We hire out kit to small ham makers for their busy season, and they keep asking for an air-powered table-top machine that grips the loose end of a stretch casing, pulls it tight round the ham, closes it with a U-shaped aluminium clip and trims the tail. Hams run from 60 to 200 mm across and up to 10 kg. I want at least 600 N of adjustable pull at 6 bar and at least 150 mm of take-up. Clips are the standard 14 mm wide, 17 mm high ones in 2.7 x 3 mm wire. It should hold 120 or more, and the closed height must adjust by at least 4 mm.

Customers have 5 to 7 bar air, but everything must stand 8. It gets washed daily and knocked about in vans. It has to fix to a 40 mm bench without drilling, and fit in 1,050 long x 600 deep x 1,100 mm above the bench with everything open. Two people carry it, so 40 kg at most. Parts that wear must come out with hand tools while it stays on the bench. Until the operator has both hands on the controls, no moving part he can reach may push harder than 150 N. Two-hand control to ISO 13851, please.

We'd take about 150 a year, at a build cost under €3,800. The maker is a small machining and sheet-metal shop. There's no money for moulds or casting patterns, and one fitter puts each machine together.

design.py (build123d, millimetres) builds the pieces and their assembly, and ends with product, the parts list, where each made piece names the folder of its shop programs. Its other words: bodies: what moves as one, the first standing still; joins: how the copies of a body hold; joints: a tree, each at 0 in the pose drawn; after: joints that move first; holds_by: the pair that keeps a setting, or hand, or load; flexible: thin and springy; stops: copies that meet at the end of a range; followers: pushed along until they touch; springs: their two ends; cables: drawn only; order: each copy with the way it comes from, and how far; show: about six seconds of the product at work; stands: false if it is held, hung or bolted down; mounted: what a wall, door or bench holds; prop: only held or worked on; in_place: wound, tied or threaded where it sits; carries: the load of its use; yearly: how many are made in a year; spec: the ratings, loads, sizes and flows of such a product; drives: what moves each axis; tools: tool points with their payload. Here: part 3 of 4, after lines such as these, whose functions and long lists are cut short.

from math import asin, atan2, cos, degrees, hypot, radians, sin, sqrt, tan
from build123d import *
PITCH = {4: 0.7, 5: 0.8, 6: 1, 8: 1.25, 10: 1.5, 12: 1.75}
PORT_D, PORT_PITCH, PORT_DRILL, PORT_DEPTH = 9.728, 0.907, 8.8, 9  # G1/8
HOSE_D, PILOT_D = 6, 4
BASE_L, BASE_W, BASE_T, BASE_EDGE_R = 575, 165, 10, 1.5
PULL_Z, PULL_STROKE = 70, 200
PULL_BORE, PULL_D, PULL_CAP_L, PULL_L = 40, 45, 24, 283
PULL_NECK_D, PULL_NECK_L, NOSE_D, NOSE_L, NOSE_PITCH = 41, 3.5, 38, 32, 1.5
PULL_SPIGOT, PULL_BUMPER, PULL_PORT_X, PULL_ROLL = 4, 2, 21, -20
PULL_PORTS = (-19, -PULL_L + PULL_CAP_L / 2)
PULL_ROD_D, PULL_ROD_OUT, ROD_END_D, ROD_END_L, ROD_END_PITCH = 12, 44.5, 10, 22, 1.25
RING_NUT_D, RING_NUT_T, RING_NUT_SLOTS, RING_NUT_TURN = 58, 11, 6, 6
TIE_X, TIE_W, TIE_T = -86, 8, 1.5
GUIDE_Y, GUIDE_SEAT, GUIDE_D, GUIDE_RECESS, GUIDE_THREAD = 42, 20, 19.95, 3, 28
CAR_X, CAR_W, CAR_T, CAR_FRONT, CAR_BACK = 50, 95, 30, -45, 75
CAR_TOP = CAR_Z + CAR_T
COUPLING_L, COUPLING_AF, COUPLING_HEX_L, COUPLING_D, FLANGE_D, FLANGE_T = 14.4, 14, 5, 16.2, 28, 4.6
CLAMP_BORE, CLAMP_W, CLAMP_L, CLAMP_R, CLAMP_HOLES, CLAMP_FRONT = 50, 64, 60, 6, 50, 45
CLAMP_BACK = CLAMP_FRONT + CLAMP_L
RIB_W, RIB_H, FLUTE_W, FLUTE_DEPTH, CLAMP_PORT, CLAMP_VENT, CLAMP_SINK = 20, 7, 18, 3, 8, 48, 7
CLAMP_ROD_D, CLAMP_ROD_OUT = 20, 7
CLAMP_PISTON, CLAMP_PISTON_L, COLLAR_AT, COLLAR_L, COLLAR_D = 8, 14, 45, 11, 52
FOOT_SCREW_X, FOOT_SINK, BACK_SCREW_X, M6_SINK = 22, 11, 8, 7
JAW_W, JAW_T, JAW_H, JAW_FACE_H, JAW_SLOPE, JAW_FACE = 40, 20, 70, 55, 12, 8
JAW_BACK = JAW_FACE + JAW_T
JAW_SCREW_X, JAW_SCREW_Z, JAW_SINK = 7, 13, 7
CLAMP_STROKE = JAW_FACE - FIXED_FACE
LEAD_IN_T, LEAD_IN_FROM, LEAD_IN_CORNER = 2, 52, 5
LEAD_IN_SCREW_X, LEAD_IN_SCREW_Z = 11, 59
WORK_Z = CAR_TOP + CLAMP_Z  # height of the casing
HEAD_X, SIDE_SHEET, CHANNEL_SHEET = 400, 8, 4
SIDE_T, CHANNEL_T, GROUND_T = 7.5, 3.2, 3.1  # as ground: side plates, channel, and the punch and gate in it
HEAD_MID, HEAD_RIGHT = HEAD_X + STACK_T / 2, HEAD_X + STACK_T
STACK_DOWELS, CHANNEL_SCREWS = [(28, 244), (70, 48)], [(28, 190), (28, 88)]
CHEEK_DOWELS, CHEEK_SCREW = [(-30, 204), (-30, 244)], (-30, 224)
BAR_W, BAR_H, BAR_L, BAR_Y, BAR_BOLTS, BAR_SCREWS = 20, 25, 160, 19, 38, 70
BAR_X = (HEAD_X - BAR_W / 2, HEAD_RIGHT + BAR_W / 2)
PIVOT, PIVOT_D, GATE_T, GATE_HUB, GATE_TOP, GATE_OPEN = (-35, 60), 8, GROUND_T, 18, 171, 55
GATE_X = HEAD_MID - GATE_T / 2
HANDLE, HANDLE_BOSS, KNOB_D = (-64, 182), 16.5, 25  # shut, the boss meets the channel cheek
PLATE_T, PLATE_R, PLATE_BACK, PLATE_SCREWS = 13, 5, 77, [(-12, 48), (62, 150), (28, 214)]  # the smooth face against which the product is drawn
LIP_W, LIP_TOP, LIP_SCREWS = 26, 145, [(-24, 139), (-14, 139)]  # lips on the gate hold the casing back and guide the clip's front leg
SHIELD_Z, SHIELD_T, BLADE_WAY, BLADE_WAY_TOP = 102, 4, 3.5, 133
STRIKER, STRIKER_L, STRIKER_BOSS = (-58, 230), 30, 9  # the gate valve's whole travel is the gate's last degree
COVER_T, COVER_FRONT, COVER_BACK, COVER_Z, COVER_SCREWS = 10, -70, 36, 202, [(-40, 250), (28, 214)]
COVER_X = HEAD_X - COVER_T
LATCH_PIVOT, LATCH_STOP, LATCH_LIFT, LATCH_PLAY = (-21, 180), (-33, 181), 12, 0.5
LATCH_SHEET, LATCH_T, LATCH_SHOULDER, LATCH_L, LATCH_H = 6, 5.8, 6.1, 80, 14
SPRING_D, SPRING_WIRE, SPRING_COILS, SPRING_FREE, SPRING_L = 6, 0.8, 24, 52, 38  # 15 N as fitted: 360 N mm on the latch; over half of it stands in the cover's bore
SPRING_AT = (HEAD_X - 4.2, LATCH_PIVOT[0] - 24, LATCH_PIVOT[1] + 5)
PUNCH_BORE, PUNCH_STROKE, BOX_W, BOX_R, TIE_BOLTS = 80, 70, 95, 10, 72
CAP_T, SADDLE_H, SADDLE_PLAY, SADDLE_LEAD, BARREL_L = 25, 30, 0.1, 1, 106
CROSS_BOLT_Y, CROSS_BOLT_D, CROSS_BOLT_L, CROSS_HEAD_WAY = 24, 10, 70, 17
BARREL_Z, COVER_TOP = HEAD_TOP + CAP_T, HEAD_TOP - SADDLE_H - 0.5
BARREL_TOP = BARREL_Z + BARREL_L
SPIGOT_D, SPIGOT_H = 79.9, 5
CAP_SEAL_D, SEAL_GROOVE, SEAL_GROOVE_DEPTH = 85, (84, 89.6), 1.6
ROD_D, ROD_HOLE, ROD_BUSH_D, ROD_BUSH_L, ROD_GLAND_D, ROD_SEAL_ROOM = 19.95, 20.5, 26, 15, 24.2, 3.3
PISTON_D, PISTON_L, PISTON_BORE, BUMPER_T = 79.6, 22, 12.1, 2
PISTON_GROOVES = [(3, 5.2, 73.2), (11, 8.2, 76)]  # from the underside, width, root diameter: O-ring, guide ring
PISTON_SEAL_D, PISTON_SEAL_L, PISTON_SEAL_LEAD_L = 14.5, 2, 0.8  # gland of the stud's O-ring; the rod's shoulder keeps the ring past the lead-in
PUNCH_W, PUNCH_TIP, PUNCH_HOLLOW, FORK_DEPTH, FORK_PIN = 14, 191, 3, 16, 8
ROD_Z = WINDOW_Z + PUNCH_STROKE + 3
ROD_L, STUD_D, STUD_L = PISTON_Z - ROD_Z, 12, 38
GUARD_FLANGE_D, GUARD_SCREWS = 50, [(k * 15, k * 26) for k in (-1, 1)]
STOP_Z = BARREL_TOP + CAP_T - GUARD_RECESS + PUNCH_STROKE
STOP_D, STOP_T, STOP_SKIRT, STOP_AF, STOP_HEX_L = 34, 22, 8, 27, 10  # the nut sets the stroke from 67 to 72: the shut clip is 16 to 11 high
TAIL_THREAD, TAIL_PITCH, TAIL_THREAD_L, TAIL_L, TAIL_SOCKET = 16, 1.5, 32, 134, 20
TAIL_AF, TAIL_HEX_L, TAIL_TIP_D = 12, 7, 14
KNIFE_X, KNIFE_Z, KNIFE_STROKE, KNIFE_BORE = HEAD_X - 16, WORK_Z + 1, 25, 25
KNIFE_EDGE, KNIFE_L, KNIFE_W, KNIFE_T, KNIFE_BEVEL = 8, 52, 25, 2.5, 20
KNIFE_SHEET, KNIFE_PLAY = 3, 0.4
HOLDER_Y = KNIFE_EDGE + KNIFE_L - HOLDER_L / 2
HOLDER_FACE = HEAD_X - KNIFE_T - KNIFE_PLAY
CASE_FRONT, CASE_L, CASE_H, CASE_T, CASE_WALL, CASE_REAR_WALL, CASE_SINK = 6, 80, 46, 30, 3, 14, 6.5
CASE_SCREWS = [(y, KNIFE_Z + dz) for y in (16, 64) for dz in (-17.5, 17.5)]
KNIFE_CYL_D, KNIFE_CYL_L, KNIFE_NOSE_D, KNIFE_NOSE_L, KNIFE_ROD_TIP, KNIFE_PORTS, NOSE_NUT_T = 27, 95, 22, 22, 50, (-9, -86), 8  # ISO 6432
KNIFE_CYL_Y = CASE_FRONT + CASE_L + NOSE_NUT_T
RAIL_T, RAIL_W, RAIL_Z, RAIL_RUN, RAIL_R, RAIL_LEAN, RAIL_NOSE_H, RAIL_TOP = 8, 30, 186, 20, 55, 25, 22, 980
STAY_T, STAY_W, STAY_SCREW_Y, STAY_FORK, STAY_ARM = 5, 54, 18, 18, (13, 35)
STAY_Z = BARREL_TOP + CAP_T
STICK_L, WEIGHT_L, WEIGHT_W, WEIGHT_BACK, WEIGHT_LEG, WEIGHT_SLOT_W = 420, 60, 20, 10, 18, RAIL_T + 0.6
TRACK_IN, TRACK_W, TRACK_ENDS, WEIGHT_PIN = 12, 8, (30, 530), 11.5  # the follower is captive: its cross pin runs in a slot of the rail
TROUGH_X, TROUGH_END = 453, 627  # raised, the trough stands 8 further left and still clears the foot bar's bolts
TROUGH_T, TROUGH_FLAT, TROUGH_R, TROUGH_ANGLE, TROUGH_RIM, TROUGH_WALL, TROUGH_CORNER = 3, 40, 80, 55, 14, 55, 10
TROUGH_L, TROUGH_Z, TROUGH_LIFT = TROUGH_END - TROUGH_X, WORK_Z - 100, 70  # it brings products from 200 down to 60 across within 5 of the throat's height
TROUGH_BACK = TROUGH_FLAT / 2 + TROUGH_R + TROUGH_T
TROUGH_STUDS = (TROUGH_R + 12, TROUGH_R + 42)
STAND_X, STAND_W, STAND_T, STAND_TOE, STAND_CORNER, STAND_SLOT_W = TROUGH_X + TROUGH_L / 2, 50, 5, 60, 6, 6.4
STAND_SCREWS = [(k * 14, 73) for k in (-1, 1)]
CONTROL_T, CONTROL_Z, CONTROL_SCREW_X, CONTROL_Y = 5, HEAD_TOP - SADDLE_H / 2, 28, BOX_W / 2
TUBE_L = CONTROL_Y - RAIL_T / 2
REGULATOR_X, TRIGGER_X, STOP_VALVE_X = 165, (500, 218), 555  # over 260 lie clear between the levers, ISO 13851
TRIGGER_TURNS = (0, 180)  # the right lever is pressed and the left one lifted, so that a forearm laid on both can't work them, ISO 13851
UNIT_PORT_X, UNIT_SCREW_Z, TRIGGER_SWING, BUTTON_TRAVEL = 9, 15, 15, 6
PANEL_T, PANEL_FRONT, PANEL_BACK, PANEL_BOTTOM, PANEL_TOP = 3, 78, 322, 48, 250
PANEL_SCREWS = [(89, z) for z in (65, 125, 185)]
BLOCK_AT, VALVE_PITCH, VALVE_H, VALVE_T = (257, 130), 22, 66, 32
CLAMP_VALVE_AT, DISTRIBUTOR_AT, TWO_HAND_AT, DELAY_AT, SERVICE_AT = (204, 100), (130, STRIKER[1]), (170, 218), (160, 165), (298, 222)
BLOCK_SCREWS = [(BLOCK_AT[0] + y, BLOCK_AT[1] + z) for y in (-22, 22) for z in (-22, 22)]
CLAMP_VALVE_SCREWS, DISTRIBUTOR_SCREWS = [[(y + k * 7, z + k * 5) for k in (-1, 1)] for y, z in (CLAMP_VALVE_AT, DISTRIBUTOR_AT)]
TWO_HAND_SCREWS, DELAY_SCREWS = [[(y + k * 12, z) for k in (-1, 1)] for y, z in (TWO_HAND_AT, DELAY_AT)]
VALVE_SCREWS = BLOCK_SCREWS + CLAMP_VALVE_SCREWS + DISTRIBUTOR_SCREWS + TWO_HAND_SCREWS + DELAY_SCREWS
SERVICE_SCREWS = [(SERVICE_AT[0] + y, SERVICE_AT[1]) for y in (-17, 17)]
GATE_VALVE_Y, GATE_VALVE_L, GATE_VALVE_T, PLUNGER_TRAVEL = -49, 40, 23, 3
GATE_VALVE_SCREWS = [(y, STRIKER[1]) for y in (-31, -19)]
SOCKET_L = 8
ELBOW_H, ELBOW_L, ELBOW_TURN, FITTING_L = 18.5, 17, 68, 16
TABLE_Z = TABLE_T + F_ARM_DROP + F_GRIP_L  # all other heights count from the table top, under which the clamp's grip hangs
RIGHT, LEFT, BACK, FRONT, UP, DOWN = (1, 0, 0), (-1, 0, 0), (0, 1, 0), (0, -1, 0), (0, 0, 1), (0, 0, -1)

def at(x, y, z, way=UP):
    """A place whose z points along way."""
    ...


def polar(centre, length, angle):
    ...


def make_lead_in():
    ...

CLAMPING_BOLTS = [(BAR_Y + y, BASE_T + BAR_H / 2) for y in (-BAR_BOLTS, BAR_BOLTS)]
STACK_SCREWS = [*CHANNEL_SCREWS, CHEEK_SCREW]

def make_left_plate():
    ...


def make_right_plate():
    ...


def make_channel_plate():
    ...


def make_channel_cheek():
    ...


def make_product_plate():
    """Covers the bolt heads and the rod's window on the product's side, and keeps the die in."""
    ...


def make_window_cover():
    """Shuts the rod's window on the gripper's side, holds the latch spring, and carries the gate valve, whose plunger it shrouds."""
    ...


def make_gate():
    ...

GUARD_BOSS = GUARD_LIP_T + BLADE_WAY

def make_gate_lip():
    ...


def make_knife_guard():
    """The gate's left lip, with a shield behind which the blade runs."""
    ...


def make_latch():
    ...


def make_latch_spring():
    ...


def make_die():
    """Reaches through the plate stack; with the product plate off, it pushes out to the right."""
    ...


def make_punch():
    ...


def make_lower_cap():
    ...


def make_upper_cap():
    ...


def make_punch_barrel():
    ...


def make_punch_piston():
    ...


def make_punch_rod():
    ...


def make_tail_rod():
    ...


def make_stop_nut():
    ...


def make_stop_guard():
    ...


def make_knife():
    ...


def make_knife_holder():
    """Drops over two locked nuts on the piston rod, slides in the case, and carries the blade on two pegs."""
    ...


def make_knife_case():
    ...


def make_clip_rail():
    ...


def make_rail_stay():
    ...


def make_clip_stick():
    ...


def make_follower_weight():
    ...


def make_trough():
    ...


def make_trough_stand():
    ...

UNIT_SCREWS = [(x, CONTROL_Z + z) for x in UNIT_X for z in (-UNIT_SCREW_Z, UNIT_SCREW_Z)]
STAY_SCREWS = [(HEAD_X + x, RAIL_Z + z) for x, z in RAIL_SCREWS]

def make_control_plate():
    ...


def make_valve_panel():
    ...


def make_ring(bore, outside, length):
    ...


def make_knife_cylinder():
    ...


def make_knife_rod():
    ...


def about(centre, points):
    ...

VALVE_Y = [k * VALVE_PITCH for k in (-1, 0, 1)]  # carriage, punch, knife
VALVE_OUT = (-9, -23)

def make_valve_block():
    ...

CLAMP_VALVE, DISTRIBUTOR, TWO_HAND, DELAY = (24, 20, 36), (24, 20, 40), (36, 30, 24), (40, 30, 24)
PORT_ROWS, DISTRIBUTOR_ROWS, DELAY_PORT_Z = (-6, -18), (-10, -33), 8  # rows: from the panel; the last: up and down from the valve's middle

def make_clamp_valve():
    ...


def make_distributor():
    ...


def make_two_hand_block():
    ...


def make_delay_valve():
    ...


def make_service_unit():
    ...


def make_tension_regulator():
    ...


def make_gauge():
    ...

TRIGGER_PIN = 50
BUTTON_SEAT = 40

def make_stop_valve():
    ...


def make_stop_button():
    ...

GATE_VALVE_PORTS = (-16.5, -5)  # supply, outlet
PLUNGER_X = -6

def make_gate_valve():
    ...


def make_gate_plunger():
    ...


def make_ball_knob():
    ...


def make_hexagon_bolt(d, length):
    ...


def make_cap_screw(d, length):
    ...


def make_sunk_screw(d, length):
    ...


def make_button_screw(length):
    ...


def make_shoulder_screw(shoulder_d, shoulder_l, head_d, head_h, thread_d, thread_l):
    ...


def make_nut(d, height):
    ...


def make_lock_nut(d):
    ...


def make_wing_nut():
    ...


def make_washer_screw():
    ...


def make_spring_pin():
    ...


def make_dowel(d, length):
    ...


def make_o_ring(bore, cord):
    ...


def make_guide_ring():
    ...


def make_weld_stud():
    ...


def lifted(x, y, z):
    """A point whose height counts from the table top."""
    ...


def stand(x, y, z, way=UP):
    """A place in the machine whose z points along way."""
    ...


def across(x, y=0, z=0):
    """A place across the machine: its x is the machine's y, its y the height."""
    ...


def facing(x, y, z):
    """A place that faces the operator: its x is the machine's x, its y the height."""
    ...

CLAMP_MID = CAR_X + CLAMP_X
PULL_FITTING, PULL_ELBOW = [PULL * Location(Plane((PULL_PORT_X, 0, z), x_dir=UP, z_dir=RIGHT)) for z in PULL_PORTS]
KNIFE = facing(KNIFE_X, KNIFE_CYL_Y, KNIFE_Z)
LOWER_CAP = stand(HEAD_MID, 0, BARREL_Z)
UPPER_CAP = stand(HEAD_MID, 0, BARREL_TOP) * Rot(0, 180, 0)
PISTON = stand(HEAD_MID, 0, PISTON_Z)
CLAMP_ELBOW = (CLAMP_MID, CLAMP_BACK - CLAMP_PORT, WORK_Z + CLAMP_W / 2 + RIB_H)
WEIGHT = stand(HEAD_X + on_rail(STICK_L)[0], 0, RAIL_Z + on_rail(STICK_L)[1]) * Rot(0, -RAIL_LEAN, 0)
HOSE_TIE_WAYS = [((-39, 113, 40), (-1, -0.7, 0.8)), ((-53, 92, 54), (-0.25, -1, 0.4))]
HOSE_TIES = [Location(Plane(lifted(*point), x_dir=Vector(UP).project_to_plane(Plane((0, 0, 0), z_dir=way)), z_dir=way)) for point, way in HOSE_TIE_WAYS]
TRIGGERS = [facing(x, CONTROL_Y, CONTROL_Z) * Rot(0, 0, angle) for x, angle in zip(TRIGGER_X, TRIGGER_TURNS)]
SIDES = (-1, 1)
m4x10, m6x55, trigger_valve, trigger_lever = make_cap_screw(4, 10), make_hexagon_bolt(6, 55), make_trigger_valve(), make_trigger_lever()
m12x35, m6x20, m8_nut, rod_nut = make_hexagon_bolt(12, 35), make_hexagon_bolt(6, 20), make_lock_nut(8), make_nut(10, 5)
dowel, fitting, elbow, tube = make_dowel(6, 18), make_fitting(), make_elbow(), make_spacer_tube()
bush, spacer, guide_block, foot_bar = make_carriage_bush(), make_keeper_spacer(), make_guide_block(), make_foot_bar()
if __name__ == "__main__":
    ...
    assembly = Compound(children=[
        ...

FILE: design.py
        *[facing(CLAMP_MID + k * JAW_SCREW_X, JAW_FACE + JAW_SINK, CAR_TOP + JAW_SCREW_Z) * make_cap_screw(5, 25) for k in SIDES],  # Moving jaw screw
        stand(CLAMP_MID, JAW_BACK, CAR_TOP) * make_lead_in(),  # Lead-in-1
        *[stand(CLAMP_MID + k * LEAD_IN_SCREW_X, JAW_BACK + LEAD_IN_T, CAR_TOP + LEAD_IN_SCREW_Z, BACK) * make_button_screw(8) for k in SIDES],  # Lead-in screw

        across(HEAD_X) * make_left_plate(),  # Left plate-1
        across(HEAD_X + SIDE_T) * make_channel_plate(),  # Channel plate-1
        across(HEAD_X + SIDE_T) * make_channel_cheek(),  # Channel cheek-1
        across(HEAD_RIGHT - SIDE_T) * make_right_plate(),  # Right plate-1
        *[across(HEAD_X, *p) * dowel for p in STACK_DOWELS + CHEEK_DOWELS],  # Head dowel
        *[across(HEAD_RIGHT, *p) * make_sunk_screw(5, 16) for p in STACK_SCREWS],  # Head screw
        across(HEAD_MID) * make_die(),  # Die-1
        across(HEAD_RIGHT) * make_product_plate(),  # Product plate-1
        *[across(HEAD_RIGHT + PLATE_T, *p) * make_sunk_screw(5, 20) for p in PLATE_SCREWS],  # Product plate screw
        across(HEAD_X) * make_window_cover(),  # Window cover-1
        *[stand(COVER_X, *p, LEFT) * make_cap_screw(5, 16) for p in COVER_SCREWS],  # Cover screw
        *[stand(x, BAR_Y, BASE_T) * foot_bar for x in BAR_X],  # Foot bar
        *[across(HEAD_RIGHT + BAR_W, *p) * make_hexagon_bolt(8, 70) for p in CLAMPING_BOLTS],  # Foot bar bolt
        *[stand(HEAD_X - BAR_W, *p, LEFT) * m8_nut for p in CLAMPING_BOLTS],  # Foot bar nut
        *[stand(x, BAR_Y + k * BAR_SCREWS, BASE_T + BAR_H - M6_SINK) * make_cap_screw(6, 25) for x in BAR_X for k in SIDES],  # Base screw
        across(GATE_X) * make_gate(),  # Gate-1
        across(HEAD_X + SIDE_T, *PIVOT) * make_shoulder_screw(PIVOT_D, 12, 13, 5.5, 6, 11),  # Gate pivot-1
        stand(HEAD_X, *PIVOT, LEFT) * make_nut(6, 3.2),  # Pivot lock nut-1
        across(GATE_X + GATE_T) * make_gate_lip(),  # Gate lip-1
        across(GATE_X) * make_knife_guard(),  # Knife guard-1
        *[stand(GATE_X - GUARD_BOSS - SHIELD_T, *p, LEFT) * make_cap_screw(4, 25) for p in LIP_SCREWS],  # Lip screw
        *[stand(GATE_X, *HANDLE, LEFT) * tube, *[facing(x, CONTROL_Y, z) * tube for x, z in STAY_SCREWS]],  # Spacer tube
        *[across(GATE_X + GATE_T, *HANDLE) * m6x55, *[stand(x, CONTROL_Y + CONTROL_T, z, BACK) * m6x55 for x, z in STAY_SCREWS]],  # Tube bolt
        stand(GATE_X - TUBE_L, *HANDLE, LEFT) * make_ball_knob(),  # Gate knob-1
        stand(GATE_X, *STRIKER, LEFT) * make_shoulder_screw(6, STRIKER_L, 10, 4.5, 5, 9.5),  # Striker-1
        across(GATE_X + GATE_T, *STRIKER) * make_nut(5, 4.7),  # Striker nut-1
        across(HEAD_X - (LATCH_SHOULDER + LATCH_T) / 2, *LATCH_PIVOT) * make_latch(),  # Latch-1
        stand(*SPRING_AT) * make_latch_spring(),  # Latch spring-1
        stand(HEAD_X, *LATCH_PIVOT, LEFT) * make_shoulder_screw(7, LATCH_SHOULDER, 11, 2.7, 5, 7),  # Latch screw-1
        stand(HEAD_X + SIDE_T, *LATCH_STOP, LEFT) * make_dowel(4, 12),  # Latch stop-1
        across(COVER_X, GATE_VALVE_Y, STRIKER[1]) * make_gate_valve(),  # Gate valve-1
        facing(COVER_X + PLUNGER_X, GATE_VALVE_Y, STRIKER[1]) * make_gate_plunger(),  # Gate valve plunger-1
        *[stand(COVER_X - GATE_VALVE_T, *p, LEFT) * make_cap_screw(4, 30) for p in GATE_VALVE_SCREWS],  # Gate valve screw

        LOWER_CAP * make_lower_cap(),  # Lower cap-1
        LOWER_CAP * make_punch_barrel(),  # Punch barrel-1
        UPPER_CAP * make_upper_cap(),  # Upper cap-1
        *[cap * Pos(0, 0, 1 - SEAL_GROOVE_DEPTH) * make_o_ring(CAP_SEAL_D, 2) for cap in (LOWER_CAP, UPPER_CAP)],  # Cap seal
        *[cap * Pos(0, 0, SPIGOT_H - ROD_BUSH_L) * make_ring(20, ROD_BUSH_D, ROD_BUSH_L) for cap in (LOWER_CAP, UPPER_CAP)],  # Punch rod bush
        *[cap * Pos(0, 0, SPIGOT_H - ROD_BUSH_L - ROD_SEAL_ROOM / 2) * make_o_ring(19.5, 2.5) for cap in (LOWER_CAP, UPPER_CAP)],  # Punch rod seal
        *[stand(HEAD_MID + x * TIE_BOLTS / 2, y * TIE_BOLTS / 2, BARREL_TOP + CAP_T) * make_hexagon_bolt(8, 150) for x in SIDES for y in SIDES],  # Tie bolt
        *[stand(HEAD_X, k * CROSS_BOLT_Y, CONTROL_Z, LEFT) * make_cap_screw(CROSS_BOLT_D, CROSS_BOLT_L) for k in SIDES],  # Cross bolt
        *[across(HEAD_MID + BOX_W / 2, k * CROSS_BOLT_Y, CONTROL_Z) * make_lock_nut(CROSS_BOLT_D) for k in SIDES],  # Cross bolt nut
        PISTON * make_punch_piston(),  # Punch piston-1
        PISTON * Pos(0, 0, PISTON_GROOVES[0][0] + PISTON_GROOVES[0][1] / 2) * make_o_ring(73, 4),  # Punch piston seal-1
        PISTON * Pos(0, 0, PISTON_GROOVES[1][0] + 0.1) * make_guide_ring(),  # Punch guide ring-1
        PISTON * Pos(0, 0, PISTON_SEAL_L / 2) * make_o_ring(11.8, 1.5),  # Stud seal-1
        PISTON * Pos(0, 0, PISTON_L) * make_ring(19, 40, BUMPER_T),  # Punch bumper-1
        stand(HEAD_MID, 0, ROD_Z) * make_punch_rod(),  # Punch rod-1
        PISTON * Pos(0, 0, PISTON_L) * make_tail_rod(),  # Tail rod-1
        stand(HEAD_MID, 0, STOP_Z) * make_stop_nut(),  # Stop nut-1
        stand(HEAD_MID, 0, STOP_Z + STOP_T) * make_nut(TAIL_THREAD, 8),  # Stop lock nut-1
        stand(HEAD_MID, 0, STOP_Z - PUNCH_STROKE) * make_stop_guard(),  # Stop guard-1
        *[stand(HEAD_MID + x, y, BARREL_TOP + CAP_T) * make_washer_screw() for x, y in GUARD_SCREWS],  # Guard screw
        across(HEAD_MID - GROUND_T / 2, 0, PUNCH_TIP) * make_punch(),  # Punch-1
        across(HEAD_MID - 9, 0, ROD_Z + FORK_PIN) * make_spring_pin(),  # Punch pin-1

        across(HEAD_X, CASE_FRONT, KNIFE_Z) * make_knife_case(),  # Knife case-1
        *[stand(HEAD_X - CASE_T + CASE_SINK, *p, LEFT) * make_cap_screw(4, 30) for p in CASE_SCREWS],  # Knife case screw
        KNIFE * make_knife_cylinder(),  # Knife cylinder-1
        KNIFE * make_nut(KNIFE_NOSE_D, NOSE_NUT_T),  # Knife nose nut-1
        KNIFE * make_knife_rod(),  # Knife rod-1
        across(HOLDER_FACE, HOLDER_Y, KNIFE_Z) * make_knife_holder(),  # Knife holder-1
        across(HEAD_X - KNIFE_PLAY / 2, KNIFE_EDGE, KNIFE_Z) * Rot(180, 0, 0) * make_knife(),  # Knife-1
        *[PULL_FITTING * fitting, *[stand(HEAD_MID, BOX_W / 2, z, BACK) * fitting for z in (BARREL_Z - CAP_T / 2, BARREL_TOP + CAP_T / 2)],
          *[stand(KNIFE_X, KNIFE_CYL_Y - z, KNIFE_Z + KNIFE_CYL_D / 2 - 1.5) * fitting for z in KNIFE_PORTS]],  # Fitting

        facing(HEAD_X, 0, RAIL_Z) * make_clip_rail(),  # Clip rail-1
        stand(HEAD_MID, 0, STAY_Z) * make_rail_stay(),  # Rail stay-1
        *[stand(HEAD_MID - TIE_BOLTS / 2, k * STAY_SCREW_Y, STAY_Z + STAY_T) * make_cap_screw(8, 16) for k in SIDES],  # Rail stay screw
        facing(HEAD_X, 0, RAIL_Z) * make_clip_stick(),  # Clip stick-1
        WEIGHT * make_follower_weight(),  # Follower weight-1
        WEIGHT * at(-WEIGHT_PIN, -WEIGHT_W / 2, WEIGHT_L / 2, BACK) * make_dowel(6, WEIGHT_W),  # Follower pin-1
        stand(TROUGH_X, 0, TROUGH_Z) * make_trough(),  # Trough-1
        *[stand(STAND_X, TROUGH_BACK - TROUGH_T, TROUGH_Z + z, BACK) * make_weld_stud() for z in TROUGH_STUDS],  # Trough stud
        stand(STAND_X, TROUGH_BACK + STAND_T, TROUGH_Z + TROUGH_STUDS[1], BACK) * make_wing_nut(),  # Wing nut-1
        stand(STAND_X, 0, BASE_T) * make_trough_stand(),  # Trough stand-1
        *[stand(STAND_X + x, y, BASE_T + STAND_T) * make_hexagon_bolt(6, 12) for x, y in STAND_SCREWS],  # Trough screw

        facing(HEAD_MID, CONTROL_Y, CONTROL_Z) * make_control_plate(),  # Control plate-1
        *[stand(HEAD_MID + k * CONTROL_SCREW_X, CONTROL_Y + CONTROL_T, CONTROL_Z, BACK) * make_cap_screw(5, 14) for k in SIDES],  # Control plate screw
        facing(REGULATOR_X, CONTROL_Y, CONTROL_Z) * make_tension_regulator(),  # Tension regulator-1
        facing(REGULATOR_X, CONTROL_Y - 40, CONTROL_Z) * make_gauge(),  # Gauge-1
        *[place * trigger_valve for place in TRIGGERS],  # Trigger valve
        *[place * Pos(0, 0, TRIGGER_PIN) * trigger_lever for place in TRIGGERS],  # Trigger lever
        facing(STOP_VALVE_X, CONTROL_Y, CONTROL_Z) * make_stop_valve(),  # Stop valve-1
        facing(STOP_VALVE_X, CONTROL_Y - BUTTON_SEAT, CONTROL_Z) * make_stop_button(),  # Stop button-1
        *[stand(x, CONTROL_Y + CONTROL_T, z, BACK) * make_cap_screw(4, 12) for x, z in UNIT_SCREWS],  # Control screw
        across(HEAD_RIGHT) * make_valve_panel(),  # Valve panel-1
        *[across(HEAD_RIGHT + PANEL_T, *p) * m6x20 for p in PANEL_SCREWS],  # Panel screw
        across(HEAD_RIGHT, *BLOCK_AT) * make_valve_block(),  # Valve block-1
        across(HEAD_RIGHT, *DISTRIBUTOR_AT) * make_distributor(),  # Distributor-1
        across(HEAD_RIGHT, *CLAMP_VALVE_AT) * make_clamp_valve(),  # Clamp valve-1
        across(HEAD_RIGHT, *TWO_HAND_AT) * make_two_hand_block(),  # Two-hand block-1

        across(HEAD_RIGHT, *DELAY_AT) * make_delay_valve(),  # Delay valve-1
        *[across(HEAD_RIGHT + PANEL_T, *p) * m4x10 for p in VALVE_SCREWS],  # Valve screw
        across(HEAD_RIGHT + PANEL_T, *SERVICE_AT) * make_service_unit(),  # Service unit-1
        *[stand(HEAD_RIGHT, *p, LEFT) * m4x10 for p in SERVICE_SCREWS],  # Service unit screw
    ])

# ---------------------------------------------------------------- the product
ALUMINIUM, STAINLESS, BLADE_STEEL, ACETAL = "aluminium 6061-T6", "stainless steel 304", "stainless steel 420", "acetal (POM)"
DARK, BLACK, PALE, STEEL = "#48484a anodised aluminium", "#1c1c1e plastic", "#c9cac8 anodised aluminium", "stainless steel"
PULL_UNIT = "round air cylinder 40 x 200, double acting, adjustable air cushions, 10 bar"
CLAMP_UNIT = "compact air cylinder 50 x 20, single acting, spring return, 10 bar"
KNIFE_UNIT = "round air cylinder ISO 6432 25 x 25, double acting, 10 bar"
GATE_UNIT = "3/2 plunger valve with push-in ports 6, spring return"
TRIGGER_UNIT = "3/2 lever valve with push-in ports 4, spring return"
STOP_UNIT = "3/2 emergency stop valve, latching mushroom button 40, push-in ports 6"
TABLE_UNIT = "screw clamp 100 x 60"


def made(name, material, finish, **more):
    return {name: {"folder": name.lower().replace(" ", "_").replace("-", "_"), "material": material, "finish": finish, **more}}


def bought(what, material, finish, grams, *threads):
    return {"bought": what, "material": material, "finish": finish, "grams": grams, "threads": list(threads)}


def standard(what):
    return {"bought": what, "finish": STEEL, "material": STAINLESS}


def thread(male, d, pitch, start, way, length):
    return {"male": male, "d": d, "pitch": pitch, "from": list(start), "to": [s + length * w for s, w in zip(start, way)]}


def port_thread(start, way, length):
    return thread(False, PORT_D, PORT_PITCH, start, way, length)


def m4_threads(points, way):
    return [thread(False, 4, PITCH[4], (*p, 0), way, 8) for p in points]


def copies(name, last, first=1):
    return [f"{name}-{k}" for k in range(first, last + 1)]


def one(*names):
    return [name + "-1" for name in names]


def put(names, way, travel):
    return {"put": [names] if isinstance(names, str) else names, "from": list(way), "travel": travel}


def group(name, first, *steps):
    return {"group": name, "steps": [{"put": first}, *steps]}


def route(*corners, d=HOSE_D):
    """Points and directions of a hose that runs from corner to corner in round bends."""
    corners = [Vector(c) for c in corners]
    ways = [(b - a).normalized() for a, b in zip(corners, corners[1:])]
    points = [(corners[0], ways[0])]
    for corner, before, after in zip(corners[1:], ways, ways[1:]):
        half = radians(before.get_angle(after)) / 2
        radius = max(3 * d + 3, 12 / tan(half))
        crown = (corner + (after - before).normalized() * radius * (1 / cos(half) - 1), (before + after).normalized())
        points += [(corner - before * radius * tan(half), before), crown, (corner + after * radius * tan(half), after)]
    return [["frame", [round(v, 1) for v in lifted(*p)], [round(v, 2) for v in w]] for p, w in points + [(corners[-1], ways[-1])]]


def free(*points, body="frame"):
    """Points and directions of a hose that hangs free."""
    return [[body, list(lifted(*p)), list(w)] for p, w in points]


def mouth(place, *offset):
    """A point of a fitting or tie, from the table top."""
    return tuple(round(v, 1) for v in (place * Pos(*offset)).position - (0, 0, TABLE_Z))


def tied(side):
    """Where the upper or the lower hose passes the ties."""
    return [(mouth(place, side * HOSE_D / 2, 0), way) for place, (_, way) in zip(HOSE_TIES, HOSE_TIE_WAYS)]


def hose(through, d=HOSE_D):
    return {"d": d, "finish": "black plastic" if d == HOSE_D else "#2f7fc8 plastic", "through": through}


def pilot(*corners):
    return hose(route(*corners, d=PILOT_D), PILOT_D)


def valve_port(valve, row, side=1):
    return (HEAD_RIGHT + VALVE_OUT[row], BLOCK_AT[0] + VALVE_Y[valve], BLOCK_AT[1] + side * (VALVE_H / 2 + SOCKET_L))


def pilot_port(valve, z=22):
    return (HEAD_RIGHT - VALVE_T - SOCKET_L, BLOCK_AT[0] + VALVE_Y[valve], BLOCK_AT[1] + z)


def panel_port(centre, size, row, way, z=0):
    """A socket on the front, rear, top or bottom of a valve on the panel."""
    return (HEAD_RIGHT + row, centre[0] + way[1] * (size[0] / 2 + SOCKET_L), centre[1] + way[2] * (size[1] / 2 + SOCKET_L) + z)


def distributor_port(row, way):
    return panel_port(DISTRIBUTOR_AT, DISTRIBUTOR, DISTRIBUTOR_ROWS[row], way)


def two_hand_port(row, way):
    return panel_port(TWO_HAND_AT, TWO_HAND, PORT_ROWS[row], way)


def delay_port(row, side):
    return panel_port(DELAY_AT, DELAY, PORT_ROWS[row], BACK, side * DELAY_PORT_Z)


def control_port(x, side):
    return (x + side * UNIT_PORT_X, CONTROL_Y + CONTROL_T + SOCKET_L, CONTROL_Z)


def gate_port(k):
    return (COVER_X + GATE_VALVE_PORTS[k], GATE_VALVE_Y + GATE_VALVE_L + SOCKET_L, STRIKER[1])


def knife_port(k):
    return (KNIFE_X, KNIFE_CYL_Y - KNIFE_PORTS[k], KNIFE_Z + KNIFE_CYL_D / 2 - 1.5 + FITTING_L)


def then(point, way, length):
    return tuple(p + length * w for p, w in zip(point, way))


def leaving(point, way, length):
    return point, then(point, way, length)


def entering(point, way, length):
    return then(point, way, length), point


def overhead(start, end):
    """Corners from a port of the control plate straight back, across, and down into a port that looks up."""
    return start, (start[0], end[1], start[2]), (*end[:2], start[2]), end


ELBOW_WAY = (*polar((0, 0), 1, ELBOW_TURN), 0)
CLAMP_VALVE_FACE = HEAD_RIGHT - CLAMP_VALVE[2] - SOCKET_L
SERVICE_OUT = (HEAD_RIGHT + PANEL_T + 27, SERVICE_AT[0] - 23 - SOCKET_L, SERVICE_AT[1])
BLOCK_IN = (HEAD_RIGHT + PANEL_T + SOCKET_L, *BLOCK_AT)
STOP_OUT, STOP_IN = [control_port(STOP_VALVE_X, k) for k in SIDES]
PULL_FIXED = one("Pull front cap", "Pull barrel", "Pull rear cap", "Pull rod bush", "Pull rod seal") + copies("Pull bumper", 2)
PULL_MOVING = one("Pull rod", "Pull piston", "Pull piston seal", "Pull guide ring")
CLAMP_FIXED = one("Clamp cylinder", "Clamp collar", "Clamp rod bush", "Clamp circlip", "Clamp spring")
CLAMP_MOVING = one("Clamp rod", "Clamp piston seal")

product = {
    "name": "Pneumatic tensioning and clipping machine with casing gripper",
    "yearly": 150,
    "pieces": {
        **made("Base", STAINLESS, STEEL),
        **made("End plate", ALUMINIUM, DARK),
        **made("Guide rod", STAINLESS, "polished stainless steel"),
        **made("Carriage", ALUMINIUM, DARK),
        **made("Carriage bush", ACETAL, "white plastic"),
        **made("Slide post", ACETAL, "white plastic"),
        **made("Coupling nut", STAINLESS, STEEL, threads=[thread(False, ROD_END_D, ROD_END_PITCH, (0, 0, 0), UP, COUPLING_L)]),
        **made("Keeper plate", STAINLESS, STEEL),
        **made("Keeper spacer", STAINLESS, STEEL),
        **made("Cylinder foot", ALUMINIUM, DARK),
        **made("Back plate", ALUMINIUM, DARK),
        **made("Guide block", ALUMINIUM, DARK),
        **made("Pusher", ALUMINIUM, DARK),
        **made("Moving jaw", ALUMINIUM, "#333335 anodised aluminium"),
        **made("Fixed jaw", ALUMINIUM, DARK),
        **made("Lead-in", STAINLESS, "polished stainless steel"),
        **made("Left plate", STAINLESS, STEEL),
        **made("Right plate", STAINLESS, STEEL),
        **made("Channel plate", STAINLESS, STEEL),
        **made("Channel cheek", STAINLESS, STEEL),
        **made("Foot bar", ALUMINIUM, DARK),
        **made("Gate", BLADE_STEEL, STEEL),
        **made("Gate lip", ALUMINIUM, DARK),
        **made("Knife guard", ALUMINIUM, DARK),
        **made("Latch", BLADE_STEEL, STEEL),
        **made("Latch spring", STAINLESS, STEEL),
        **made("Product plate", ACETAL, "white plastic"),
        **made("Window cover", ALUMINIUM, DARK),
        **made("Spacer tube", STAINLESS, STEEL),
        **made("Die", BLADE_STEEL, STEEL),
        **made("Punch", BLADE_STEEL, STEEL),
        **made("Lower cap", ALUMINIUM, DARK),
        **made("Upper cap", ALUMINIUM, DARK),
        **made("Punch barrel", ALUMINIUM, DARK),
        **made("Punch piston", ALUMINIUM, "aluminium"),
        **made("Punch rod", STAINLESS, STEEL, threads=[thread(True, STUD_D, PITCH[STUD_D], (0, 0, ROD_L + STUD_L), DOWN, STUD_L - PISTON_L + 1)]),
        **made("Tail rod", STAINLESS, STEEL, threads=[thread(False, STUD_D, PITCH[STUD_D], (0, 0, 0), UP, TAIL_SOCKET), thread(True, TAIL_THREAD, TAIL_PITCH, (0, 0, TAIL_L - TAIL_HEX_L), DOWN, TAIL_THREAD_L - 2.5)]),
        **made("Stop nut", STAINLESS, STEEL, threads=[thread(False, TAIL_THREAD, TAIL_PITCH, (0, 0, STOP_SKIRT), UP, STOP_T - STOP_SKIRT)]),
        **made("Stop guard", ACETAL, BLACK),
        **made("Knife", BLADE_STEEL, STEEL),
        **made("Knife holder", ACETAL, "white plastic"),
        **made("Knife case", ALUMINIUM, DARK),
        **made("Clip rail", STAINLESS, STEEL),
        **made("Rail stay", STAINLESS, STEEL),
        **made("Follower weight", STAINLESS, STEEL),
        **made("Trough", STAINLESS, STEEL),
        **made("Trough stand", STAINLESS, STEEL),
        **made("Control plate", STAINLESS, STEEL),
        **made("Valve panel", STAINLESS, STEEL),
        "Pull front cap": bought(PULL_UNIT, ALUMINIUM, "#aba7a4 anodised aluminium", 160, thread(True, NOSE_D, NOSE_PITCH, (0, 0, 0), UP, NOSE_L), port_thread((PULL_PORT_X, 0, PULL_PORTS[0]), LEFT, 7)),
        "Pull barrel": bought(PULL_UNIT, ALUMINIUM, "aluminium", 210),
        "Pull rear cap": bought(PULL_UNIT, ALUMINIUM, "#aba7a4 anodised aluminium", 95, port_thread((PULL_PORT_X, 0, PULL_PORTS[1]), LEFT, 7)),
        "Pull bumper": bought(PULL_UNIT, "TPU", BLACK, 2),
        "Pull rod bush": bought(PULL_UNIT, "sintered bronze", "bronze", 9),
        "Pull rod seal": bought(PULL_UNIT, "rubber NBR", "black rubber", 2),
        "Pull rod": bought(PULL_UNIT, STAINLESS, "polished stainless steel", 270, thread(True, ROD_END_D, ROD_END_PITCH, (0, 0, PULL_ROD_OUT + 3), UP, ROD_END_L - 3)),
        "Pull piston": bought(PULL_UNIT, ALUMINIUM, "aluminium", 52),
        "Pull piston seal": bought(PULL_UNIT, "rubber NBR", "black rubber", 3),
        "Pull guide ring": bought(PULL_UNIT, "PTFE", "white plastic", 3),
        "Ring nut": bought("slotted round nut M38x1.5", STAINLESS, STEEL, 130, thread(False, NOSE_D, NOSE_PITCH, (0, 0, 0), UP, RING_NUT_T)),
        "Clamp cylinder": bought(CLAMP_UNIT, ALUMINIUM, PALE, 330, port_thread((0, CLAMP_W / 2 + RIB_H, CLAMP_PORT), FRONT, PORT_DEPTH)),
        "Clamp collar": bought(CLAMP_UNIT, ALUMINIUM, "#333335 anodised aluminium", 50),
        "Clamp rod bush": bought(CLAMP_UNIT, "sintered bronze", "bronze", 8),
        "Clamp circlip": bought(CLAMP_UNIT, "spring steel", "blackened steel", 10),
        "Clamp rod": bought(CLAMP_UNIT, STAINLESS, STEEL, 170, thread(False, 10, PITCH[10], (0, 0, CLAMP_L + CLAMP_ROD_OUT), DOWN, 18)),
        "Clamp piston seal": bought(CLAMP_UNIT, "rubber NBR", "black rubber", 4),
        "Clamp spring": bought(CLAMP_UNIT, "spring steel", "steel", 12),
        "Knife cylinder": bought(KNIFE_UNIT, STAINLESS, STEEL, 190, thread(True, KNIFE_NOSE_D, NOSE_PITCH, (0, 0, 0), UP, KNIFE_NOSE_L), *[port_thread((0, KNIFE_CYL_D / 2 - 1.5, z), FRONT, 6) for z in KNIFE_PORTS]),
        "Knife rod": bought(KNIFE_UNIT, STAINLESS, STEEL, 75, thread(True, ROD_END_D, ROD_END_PITCH, (0, 0, KNIFE_ROD_TIP), DOWN, ROD_END_L)),
        "Knife nose nut": bought("cylinder nose nut M22x1.5", STAINLESS, STEEL, 16, thread(False, KNIFE_NOSE_D, NOSE_PITCH, (0, 0, 0), UP, NOSE_NUT_T)),
        "Gate valve": bought(GATE_UNIT, "PA6-GF30", BLACK, 25),
        "Gate valve plunger": bought(GATE_UNIT, STAINLESS, STEEL, 4),
        "Trigger valve": bought(TRIGGER_UNIT, ALUMINIUM, "black paint", 140, *m4_threads([(0, -UNIT_SCREW_Z), (0, UNIT_SCREW_Z)], UP)),
        "Trigger lever": bought(TRIGGER_UNIT, "PA6-GF30", BLACK, 25),
        "Stop valve": bought(STOP_UNIT, ALUMINIUM, "yellow paint", 130, *m4_threads([(0, -UNIT_SCREW_Z), (0, UNIT_SCREW_Z)], UP)),
        "Stop button": bought(STOP_UNIT, "PA6-GF30", "#c0281e plastic", 20),
        "Valve block": bought("manifold of air-piloted valves, one twin 3/2 with a regulator plate set to 0.9 bar and a one-way meter-in throttle for the pull, and two 5/2 with exhaust throttles and silencers", ALUMINIUM, "black paint", 500, *m4_threads(about(BLOCK_AT, BLOCK_SCREWS), DOWN)),
        "Clamp valve": bought("two-pressure valve, 0.9 bar until piloted, with a sequence outlet at full pressure", ALUMINIUM, "aluminium", 70, *m4_threads(about(CLAMP_VALVE_AT, CLAMP_VALVE_SCREWS), DOWN)),
        "Two-hand block": bought("pneumatic two-hand control block ISO 13851 type IIIA, 0.5 s, push-in ports 4", "PA6-GF30", BLACK, 45, *m4_threads(about(TWO_HAND_AT, TWO_HAND_SCREWS), DOWN)),
        "Distributor": bought("push-in air distributor, 6-6-4-4-4", ALUMINIUM, "aluminium", 55, *m4_threads(about(DISTRIBUTOR_AT, DISTRIBUTOR_SCREWS), DOWN)),
        "Delay valve": bought("pneumatic sequence timer, three delays of 0.1 to 3 s", "PA6-GF30", BLACK, 90, *m4_threads(about(DELAY_AT, DELAY_SCREWS), DOWN)),
        "Service unit": bought("filter regulator G1/4, 10 bar, with soft start, lockable shut-off and dump valve and coupling plug", ALUMINIUM, "dark grey paint", 380, *m4_threads(about(SERVICE_AT, SERVICE_SCREWS), UP)),
        "Tension regulator": bought("pressure regulator 0.5 to 7 bar with return flow", ALUMINIUM, "black paint", 190, port_thread((0, 0, 40), DOWN, PORT_DEPTH), *m4_threads([(0, -UNIT_SCREW_Z), (0, UNIT_SCREW_Z)], UP)),
        "Gauge": bought("pressure gauge 40, 0 to 10 bar, G1/8", STAINLESS, STEEL, 60, thread(True, PORT_D, PORT_PITCH, (0, 0, 0), DOWN, 7)),
        "Elbow": bought("push-in swivel elbow G1/8 x 6", "brass C360", "nickel", 20, thread(True, PORT_D, PORT_PITCH, (0, 0, 0), DOWN, 5.5)),
        "Fitting": bought("push-in fitting G1/8 x 6", "brass C360", "nickel", 11, thread(True, PORT_D, PORT_PITCH, (0, 0, 0), DOWN, 5.5)),
        "Barrel tie": bought("cable tie 8 x 200", "PA6", "#e4e1d4 plastic", 4),
        "Hose tie": {**bought("cable tie 4 x 100", "PA6", BLACK, 1), "flexible": True},
        "Table clamp jaw": bought(TABLE_UNIT, "cast iron", "#242426 paint", 90),
        "Table clamp bar": bought(TABLE_UNIT, "steel C45", "zinc steel", 80),
        "Table clamp screw": bought(TABLE_UNIT, "cast iron", "#242426 paint", 210),
        "Gate knob": bought("ball knob DIN 319 25 M6, with insert", "bakelite", BLACK, 13, thread(False, 6, PITCH[6], (0, 0, 0), UP, 11)),
        "Gate pivot": bought("shoulder screw ISO 7379 8 x 12, M6", STAINLESS, STEEL, 12, thread(True, 6, PITCH[6], (0, 0, 0), DOWN, 11)),
        "Guard screw": bought("socket cap screw M5 x 12 with captive washer 15", STAINLESS, STEEL, 5, thread(True, 5, PITCH[5], (0, 0, 0), DOWN, 10.8)),
        "Punch pin": bought("slotted spring pin ISO 8752 6 x 18", "stainless steel 420", STEEL, 2),
        "Striker": bought("shoulder screw ISO 7379 6 x 30, M5", STAINLESS, STEEL, 11, thread(True, 5, PITCH[5], (0, 0, 0), DOWN, 9.5)),
        "Latch screw": bought("shoulder screw DIN 923 M5 x 6", STAINLESS, STEEL, 5, thread(True, 5, PITCH[5], (0, 0, 0), DOWN, 7)),
        "Punch rod bush": bought("sintered bronze bush ISO 2795 20 x 26 x 15", "sintered bronze", "bronze", 22),
        "Punch guide ring": {**bought("slit piston guide ring 80 x 76 x 8", "PTFE", "white plastic", 8), "flexible": True},
        "Punch bumper": bought("rubber washer 19 x 40 x 2", "rubber NBR", "black rubber", 2),
        "Clip stick": {**bought("stick of aluminium U clips 14 x 17", "aluminium 5052-H32", "aluminium", 150), "prop": True},
        "Cap seal": {"bought": "ORING 85x2"},
        "Punch rod seal": {"bought": "ORING 19.5x2.5"},
        "Punch piston seal": {"bought": "ORING 73x4"},
        "Stud seal": {"bought": "ORING 11.8x1.5"},
        **{name: standard(what) for name, what in {
            "End plate screw": "ISO4762 M4x25", "Guide rod bolt": "ISO4017 M12x35", "Post stud": "ROD M8x30", "Rod lock nut": "ISO4035 M10x1.25", "Keeper screw": "ISO4017 M6x20",
            "Jaw dowel": "ISO2338 6x18", "Fixed jaw screw": "ISO4762 M6x35", "Foot screw": "ISO4762 M8x55", "Back plate screw": "ISO4762 M6x30", "Guide block screw": "ISO4762 M5x20",
            "Cylinder screw": "ISO4762 M6x65", "Pusher screw": "ISO10642 M10x25", "Moving jaw screw": "ISO4762 M5x25", "Lead-in screw": "ISO7380 M4x8", "Head dowel": "ISO2338 6x18",
            "Head screw": "ISO10642 M5x16", "Foot bar bolt": "ISO4017 M8x70", "Foot bar nut": "ISO7040 M8", "Base screw": "ISO4762 M6x25", "Pivot lock nut": "ISO4035 M6",
            "Tube bolt": "ISO4017 M6x55", "Striker nut": "ISO4032 M5", "Latch stop": "ISO2338 4x12", "Gate valve screw": "ISO4762 M4x30", "Tie bolt": "ISO4017 M8x150",
            "Cross bolt": "ISO4762 M10x70", "Cross bolt nut": "ISO7040 M10", "End plate dowel": "ISO2338 4x16", "Product plate screw": "ISO10642 M5x20", "Cover screw": "ISO4762 M5x16", "Stop lock nut": "ISO4035 M16x1.5", "Knife case screw": "ISO4762 M4x30",
            "Follower pin": "ISO2338 6x20", "Trough stud": "STUD M6x20", "Wing nut": "DIN315 M6", "Trough screw": "ISO4017 M6x12", "Control plate screw": "ISO4762 M5x14", "Control screw": "ISO4762 M4x12", "Rail stay screw": "ISO4762 M8x16", "Lip screw": "ISO4762 M4x25",
            "Panel screw": "ISO4017 M6x20", "Valve screw": "ISO4762 M4x10", "Service unit screw": "ISO4762 M4x10"}.items()},
    },
    "bodies": {
        "frame": ["Base-1"],
        "carriage": PULL_MOVING + CLAMP_FIXED + one("Carriage", "Slide post", "Post stud", "Coupling nut", "Rod lock nut", "Keeper plate", "Fixed jaw", "Jaw dowel", "Cylinder foot", "Back plate", "Elbow")
        + [c for name in ("Carriage bush", "Keeper spacer", "Keeper screw", "Fixed jaw screw", "Foot screw", "Back plate screw", "Guide block", "Guide block screw") for c in copies(name, 2)] + copies("Cylinder screw", 4),
        "jaw": CLAMP_MOVING + one("Pusher", "Pusher screw", "Moving jaw", "Lead-in") + copies("Moving jaw screw", 2) + copies("Lead-in screw", 2),
        "gate": one("Gate", "Spacer tube", "Tube bolt", "Gate knob", "Striker", "Striker nut", "Gate lip", "Knife guard") + copies("Lip screw", 2),
        "latch": ["Latch-1"],
        "plunger": ["Gate valve plunger-1"],
        "trigger": ["Trigger lever-1"],
        "left trigger": ["Trigger lever-2"],
        "button": ["Stop button-1"],
        "trough": one("Trough", "Wing nut") + copies("Trough stud", 2),
        "ram": one("Punch piston", "Punch piston seal", "Punch guide ring", "Stud seal", "Punch bumper", "Punch rod", "Tail rod", "Stop nut", "Stop lock nut", "Punch", "Punch pin"),
        "knife": one("Knife rod", "Knife holder", "Knife") + copies("Rod lock nut", 3, 2),
    },
    # Dowels are set with retaining compound, and screws and studs that have no lock nut with medium threadlocker; neither is listed
    "joins": [
        *[[c, "Carriage-1", "press"] for c in copies("Carriage bush", 2) + ["Jaw dowel-1"]],
        *[[c, "Carriage-1", "snap"] for c in copies("Carriage bush", 2)],
        *[[c, "Left plate-1", "press"] for c in copies("Head dowel", 4) + one("Latch stop")],
        *[[c, "Base-1", "press"] for c in copies("End plate dowel", 2)],
        ["Follower pin-1", "Follower weight-1", "press"],
        *[[c, "Trough-1", "weld"] for c in copies("Trough stud", 2)],  # plug-welded from the product's side and ground flush
        ["Punch rod bush-1", "Lower cap-1", "press"],
        ["Punch rod bush-2", "Upper cap-1", "press"],
        ["Punch pin-1", "Punch rod-1", "press"],
        ["Clip stick-1", "Clip rail-1", "rests"],
        ["Follower weight-1", "Clip rail-1", "rests"],
        ["Follower weight-1", "Clip stick-1", "rests"],
        ["Barrel tie-1", "Pull barrel-1", "tie"],
    ],
    "joints": [
        {"name": "carriage", "type": "slide", "on": "frame", "moves": "carriage", "at": lifted(CAR_X + CAR_W / 2, GUIDE_Y, PULL_Z), "axis": RIGHT, "range": [0, PULL_STROKE]},
        {"name": "clamp", "type": "slide", "on": "carriage", "moves": "jaw", "at": lifted(CLAMP_MID, CLAMP_FRONT, WORK_Z), "axis": FRONT, "range": [0, CLAMP_STROKE]},
        {"name": "gate", "type": "hinge", "on": "frame", "moves": "gate", "at": lifted(HEAD_MID, *PIVOT), "axis": RIGHT, "range": [0, GATE_OPEN], "after": {"latch": LATCH_LIFT}, "holds_by": ["Latch-1", "Spacer tube-1"]},
        {"name": "latch", "type": "hinge", "on": "frame", "moves": "latch", "at": lifted(HEAD_X - LATCH_T / 2, *LATCH_PIVOT), "axis": LEFT, "range": [0, LATCH_LIFT], "holds_by": "hand"},  # its spring snaps it over the handle; the gate's load draws it shut
        {"name": "gate valve", "type": "slide", "on": "frame", "moves": "plunger", "at": lifted(COVER_X + PLUNGER_X, GATE_VALVE_Y, STRIKER[1]), "axis": FRONT, "range": [0, PLUNGER_TRAVEL]},
        *[{"name": name, "type": "hinge", "on": "frame", "moves": name, "at": lifted(x, CONTROL_Y - TRIGGER_PIN, CONTROL_Z), "axis": LEFT if turned else RIGHT, "range": [0, TRIGGER_SWING], "holds_by": [f"Trigger valve-{k}", f"Trigger lever-{k}"]}
          for k, (name, x, turned) in enumerate(zip(("trigger", "left trigger"), TRIGGER_X, TRIGGER_TURNS), 1)],
        {"name": "stop button", "type": "slide", "on": "frame", "moves": "button", "at": lifted(STOP_VALVE_X, CONTROL_Y - BUTTON_SEAT, CONTROL_Z), "axis": BACK, "range": [0, BUTTON_TRAVEL], "holds_by": one("Stop valve", "Stop button")},
        {"name": "trough", "type": "slide", "on": "frame", "moves": "trough", "at": lifted(STAND_X, TROUGH_BACK, TROUGH_Z + TROUGH_STUDS[1]), "axis": UP, "range": [0, TROUGH_LIFT], "holds_by": one("Wing nut", "Trough stand")},
        {"name": "punch", "type": "slide", "on": "frame", "moves": "ram", "at": lifted(HEAD_MID, 0, BARREL_Z), "axis": DOWN, "range": [0, PUNCH_STROKE]},
        {"name": "knife", "type": "slide", "on": "frame", "moves": "knife", "at": lifted(KNIFE_X, KNIFE_CYL_Y, KNIFE_Z), "axis": FRONT, "range": [0, KNIFE_STROKE]},
    ],
    "stops": [
        {"joint": "carriage", "at": 0, "between": ["Pull piston-1", "Pull bumper-1"]},
        {"joint": "carriage", "at": PULL_STROKE, "between": ["Pull piston-1", "Pull bumper-2"]},
        {"joint": "clamp", "at": 0, "between": ["Clamp rod-1", "Clamp cylinder-1"]},
        {"joint": "clamp", "at": CLAMP_STROKE, "between": ["Moving jaw-1", "Fixed jaw-1"]},
        {"joint": "gate", "at": 0, "between": ["Gate-1", "Channel cheek-1"]},
        {"joint": "gate", "at": GATE_OPEN, "between": ["Gate-1", "Channel plate-1"]},
        {"joint": "latch", "at": 0, "between": ["Latch-1", "Latch stop-1"]},
        {"joint": "latch", "at": LATCH_LIFT, "between": ["Latch-1", "Latch stop-1"]},
        {"joint": "punch", "at": 0, "between": ["Punch bumper-1", "Upper cap-1"]},
        {"joint": "punch", "at": PUNCH_STROKE, "between": ["Stop nut-1", "Upper cap-1"]},
        {"joint": "knife", "at": 0, "between": ["Knife rod-1", "Knife cylinder-1"]},
        {"joint": "knife", "at": KNIFE_STROKE, "between": ["Knife rod-1", "Knife cylinder-1"]},
        {"joint": "trough", "at": 0, "between": ["Trough stud-1", "Trough stand-1"]},
        {"joint": "trough", "at": TROUGH_LIFT, "between": ["Trough stud-2", "Trough stand-1"]},
    ],
    "followers": [{"joint": "gate valve", "between": ["Gate valve plunger-1", "Striker-1"], "toward": 1}],
    "springs": [{"copy": "Latch spring-1", "from": ["latch", lifted(*SPRING_AT)], "to": ["frame", lifted(*then(SPRING_AT, UP, SPRING_L))]},
                {"copy": "Clamp spring-1", "from": ["jaw", lifted(CLAMP_MID, CLAMP_BACK - CLAMP_PISTON - CLAMP_PISTON_L, WORK_Z)], "to": ["carriage", lifted(CLAMP_MID, CLAMP_BACK - COLLAR_AT, WORK_Z)]}],
    # Rated at 6 bar and peak at 8 bar, on the working side of each piston; the clamp less its spring.
    "drives": [
        {"joint": "carriage", "by": ["Pull barrel-1", "Pull piston-1"], "rated": 686, "peak": 915, "speed": 200},
        {"joint": "clamp", "by": ["Clamp cylinder-1", "Clamp rod-1"], "rated": 1125, "peak": 1520, "speed": 60},
        {"joint": "punch", "by": ["Punch barrel-1", "Punch piston-1"], "rated": 2828, "peak": 3770, "speed": 250},
        {"joint": "knife", "by": ["Knife cylinder-1", "Knife rod-1"], "rated": 295, "peak": 393, "speed": 200},
    ],
    "tools": [{"on": "Moving jaw-1", "at": lifted(CLAMP_MID, JAW_FACE, WORK_Z), "payload_kg": 1}],  # the jaws hold only the casing's tail; the trough bears the product
    # One supply, no electrics: air at 5 to 7 bar, 7.4 normal litres a cycle, from the service unit through the stop valve, which latches and dumps all drives, to the valve block.
    # Gate open: the carriage returns on 0.9 bar, 113 N. Gate shut: the gate valve feeds the distributor, which vents the return side, arms both levers,
    # and closes the jaws on 0.9 bar, 124 N, under the 150 N that a finger bears. Nothing else moves by the gate.
    # Both levers within 0.5 s, and held: the two-hand block starts the delay valve. It pilots the clamp valve to full pressure, whose sequence outlet then pilots the pull,
    # through the tension regulator. Next it pilots the punch; with the clip shut it drops the clamp valve's pilot, which vents the pull; last, on the slack tail, the knife.
    # The return side is empty when the pull starts, so a one-way throttle in the pull's feed, set to 35 normal litres a minute, holds its speed; it vents freely.
    # Letting go of either lever vents the pull and sends punch and knife home. The pull cylinder's air cushions catch the carriage if a casing tears.
    "cables": [
        hose(route(*leaving(SERVICE_OUT, FRONT, 27), (STOP_IN[0], SERVICE_OUT[1] - 27, SERVICE_OUT[2]), *entering(STOP_IN, BACK, SERVICE_OUT[1] - 27 - STOP_IN[1]))),  # supply to the stop valve
        hose(route(*leaving(STOP_OUT, BACK, BLOCK_AT[0] - STOP_OUT[1]), (STOP_OUT[0], *BLOCK_AT), BLOCK_IN)),  # stop valve to valve block
        hose(route(*leaving(valve_port(0, 0), UP, STRIKER[1] - valve_port(0, 0)[2]), *entering(gate_port(0), BACK, 205))),  # supply to the gate valve
        hose(route(gate_port(1), distributor_port(1, FRONT))),  # gate valve to distributor
        hose(route(*leaving(distributor_port(0, DOWN), DOWN, 122), *entering((HEAD_RIGHT - 27, CLAMP_VALVE_AT[0] - CLAMP_VALVE[0] / 2 - SOCKET_L, CLAMP_VALVE_AT[1] - 3), FRONT, 16))),  # distributor to clamp valve
        hose(free((then(then(CLAMP_ELBOW, UP, ELBOW_H), ELBOW_WAY, ELBOW_L), ELBOW_WAY), ((150, 160, 176), (1, 0.95, -0.08)), body="carriage")
             + free(((CLAMP_VALVE_FACE, CLAMP_VALVE_AT[0] + 3, CLAMP_VALVE_AT[1] + 3), (1, -0.05, -0.25)))),  # clamp
        pilot(*leaving((CLAMP_VALVE_FACE, CLAMP_VALVE_AT[0] - 6, CLAMP_VALVE_AT[1] - 5), LEFT, 32), *entering(pilot_port(0, -14), LEFT, 36)),  # pull pilot
        pilot(*leaving(distributor_port(1, DOWN), DOWN, 18), (356, 170, 188), (356, 235, 184), *entering(pilot_port(0), LEFT, 22)),  # return pilot
        *[pilot(*overhead(control_port(x, k), distributor_port(row, UP))) for row, (x, k) in enumerate(zip(TRIGGER_X, SIDES))],  # to the levers
        *[pilot(*overhead(control_port(x, -k), two_hand_port(row, UP))) for row, (x, k) in enumerate(zip(TRIGGER_X, SIDES))],  # levers to two-hand block
        pilot(*leaving(two_hand_port(0, BACK), BACK, 16), *entering(delay_port(0, 1), BACK, 24)),  # two-hand block to delay valve
        pilot(*leaving(delay_port(0, -1), BACK, 16), panel_port(CLAMP_VALVE_AT, CLAMP_VALVE, PORT_ROWS[0], UP)),  # clamp valve pilot
        pilot(*leaving(delay_port(1, -1), BACK, 16), (346, 204, 160), *entering(pilot_port(1), LEFT, 32)),  # punch pilot
        pilot(*leaving(delay_port(1, 1), BACK, 16), (336, 204, 173), *entering(pilot_port(2), LEFT, 42)),  # knife pilot
        hose(route(*leaving(valve_port(0, 1), UP, 36), (300, 200, 218), *entering(control_port(REGULATOR_X, -1), BACK, 90))),  # carriage valve to regulator
        hose(route(*leaving(control_port(REGULATOR_X, 1), BACK, 40), (300, 110, 218), (408, 108, 218), (408, 110, 3), (40, 110, 3))
             + free(((-10, 116, 18), (-1, 0.1, 0.6)), *tied(-1), ((-51, 66, 54), (0.35, -1, 0)),
                    (mouth(PULL_FITTING, 0, 0, FITTING_L), (0, *polar((0, 0), -1, PULL_ROLL))))),  # regulator to the pull side
        hose(route(*leaving(valve_port(0, 1, -1), DOWN, 40), (470, 190, 3), (470, 117, 3), (40, 117, 3))
             + free(((-10, 122, 23), (-1, 0.05, 0.7)), *tied(1), ((-60, 41, 69), (-0.4, -1, 0.1)), ((TIE_X + TIE_W / 2, (PULL_D + HOSE_D) / 2, PULL_Z), LEFT),
                    ((-200, (PULL_D + HOSE_D) / 2 + 2, PULL_Z), (-1, 0.05, 0)), (mouth(PULL_ELBOW, ELBOW_L, 0, ELBOW_H), LEFT))),  # carriage return
        hose(route(*leaving(valve_port(1, 1), UP, BARREL_Z - CAP_T / 2 - valve_port(1, 1)[2]), *entering((HEAD_MID, BOX_W / 2 + FITTING_L, BARREL_Z - CAP_T / 2), BACK, 56))),  # punch up
        hose(route(*leaving(valve_port(1, 0), UP, BARREL_TOP + CAP_T / 2 - valve_port(1, 0)[2]), (HEAD_MID, BOX_W / 2 + FITTING_L, BARREL_TOP + CAP_T / 2))),  # punch down
        hose(route(*leaving(valve_port(2, 1), UP, 27), (366, 235, 192), *entering(knife_port(1), UP, 43))),  # knife out
        hose(route(*leaving(valve_port(2, 0), UP, 64), (355, 262, 238), (315, 215, 230), (325, 150, 200), *entering(knife_port(0), UP, 50))),  # knife back
    ],
    "order": [
        {"put": ["Base-1"]},
        put(copies("End plate dowel", 2), LEFT, 20), put("End plate-1", LEFT, 30), put(copies("End plate screw", 4), LEFT, 45),
        put("Guide rod-1", RIGHT, 20), put("Guide rod bolt-1", LEFT, 45),
        put(PULL_FIXED + PULL_MOVING, LEFT, 100), put("Ring nut-1", RIGHT, 60), put("Rod lock nut-1", RIGHT, 30), put(["Fitting-1", "Elbow-2"], (0, *polar((0, 0), 1, PULL_ROLL)), 12),
        group("jaw", ["Moving jaw-1"], put("Lead-in-1", BACK, 3), put(copies("Lead-in screw", 2), BACK, 15)),
        group("clamp", ["Cylinder foot-1"], put("Back plate-1", UP, 20), put(copies("Back plate screw", 2), DOWN, 45),
              put(CLAMP_FIXED + CLAMP_MOVING, FRONT, 20), put(copies("Cylinder screw", 4), FRONT, 80), put("Elbow-1", UP, 20),
              put("Pusher-1", FRONT, 20), put("Pusher screw-1", FRONT, 35), put("@jaw", FRONT, 20), put(copies("Moving jaw screw", 2), FRONT, 40)),
        group("carriage", ["Carriage-1"], put("Carriage bush-1", LEFT, 40), put("Carriage bush-2", RIGHT, 40), put("Jaw dowel-1", UP, 20),
              put("@clamp", BACK, 2), put(copies("Foot screw", 2), BACK, 75), put(copies("Guide block", 2), UP, 90), put(copies("Guide block screw", 2), UP, 90),
              {"put": ["Fixed jaw-1"], "path": [[0, 0, 8], [0, -40, 0]]}, put(copies("Fixed jaw screw", 2), DOWN, 50),
              put("Post stud-1", DOWN, 20), put("Slide post-1", DOWN, 25),
              put("Coupling nut-1", LEFT, 20), put(copies("Keeper spacer", 2), LEFT, 20), put("Keeper plate-1", LEFT, 20), put(copies("Keeper screw", 2), LEFT, 30)),
        put("@carriage", RIGHT, 390),  # the piston rod is then turned into the coupling nut by its flats
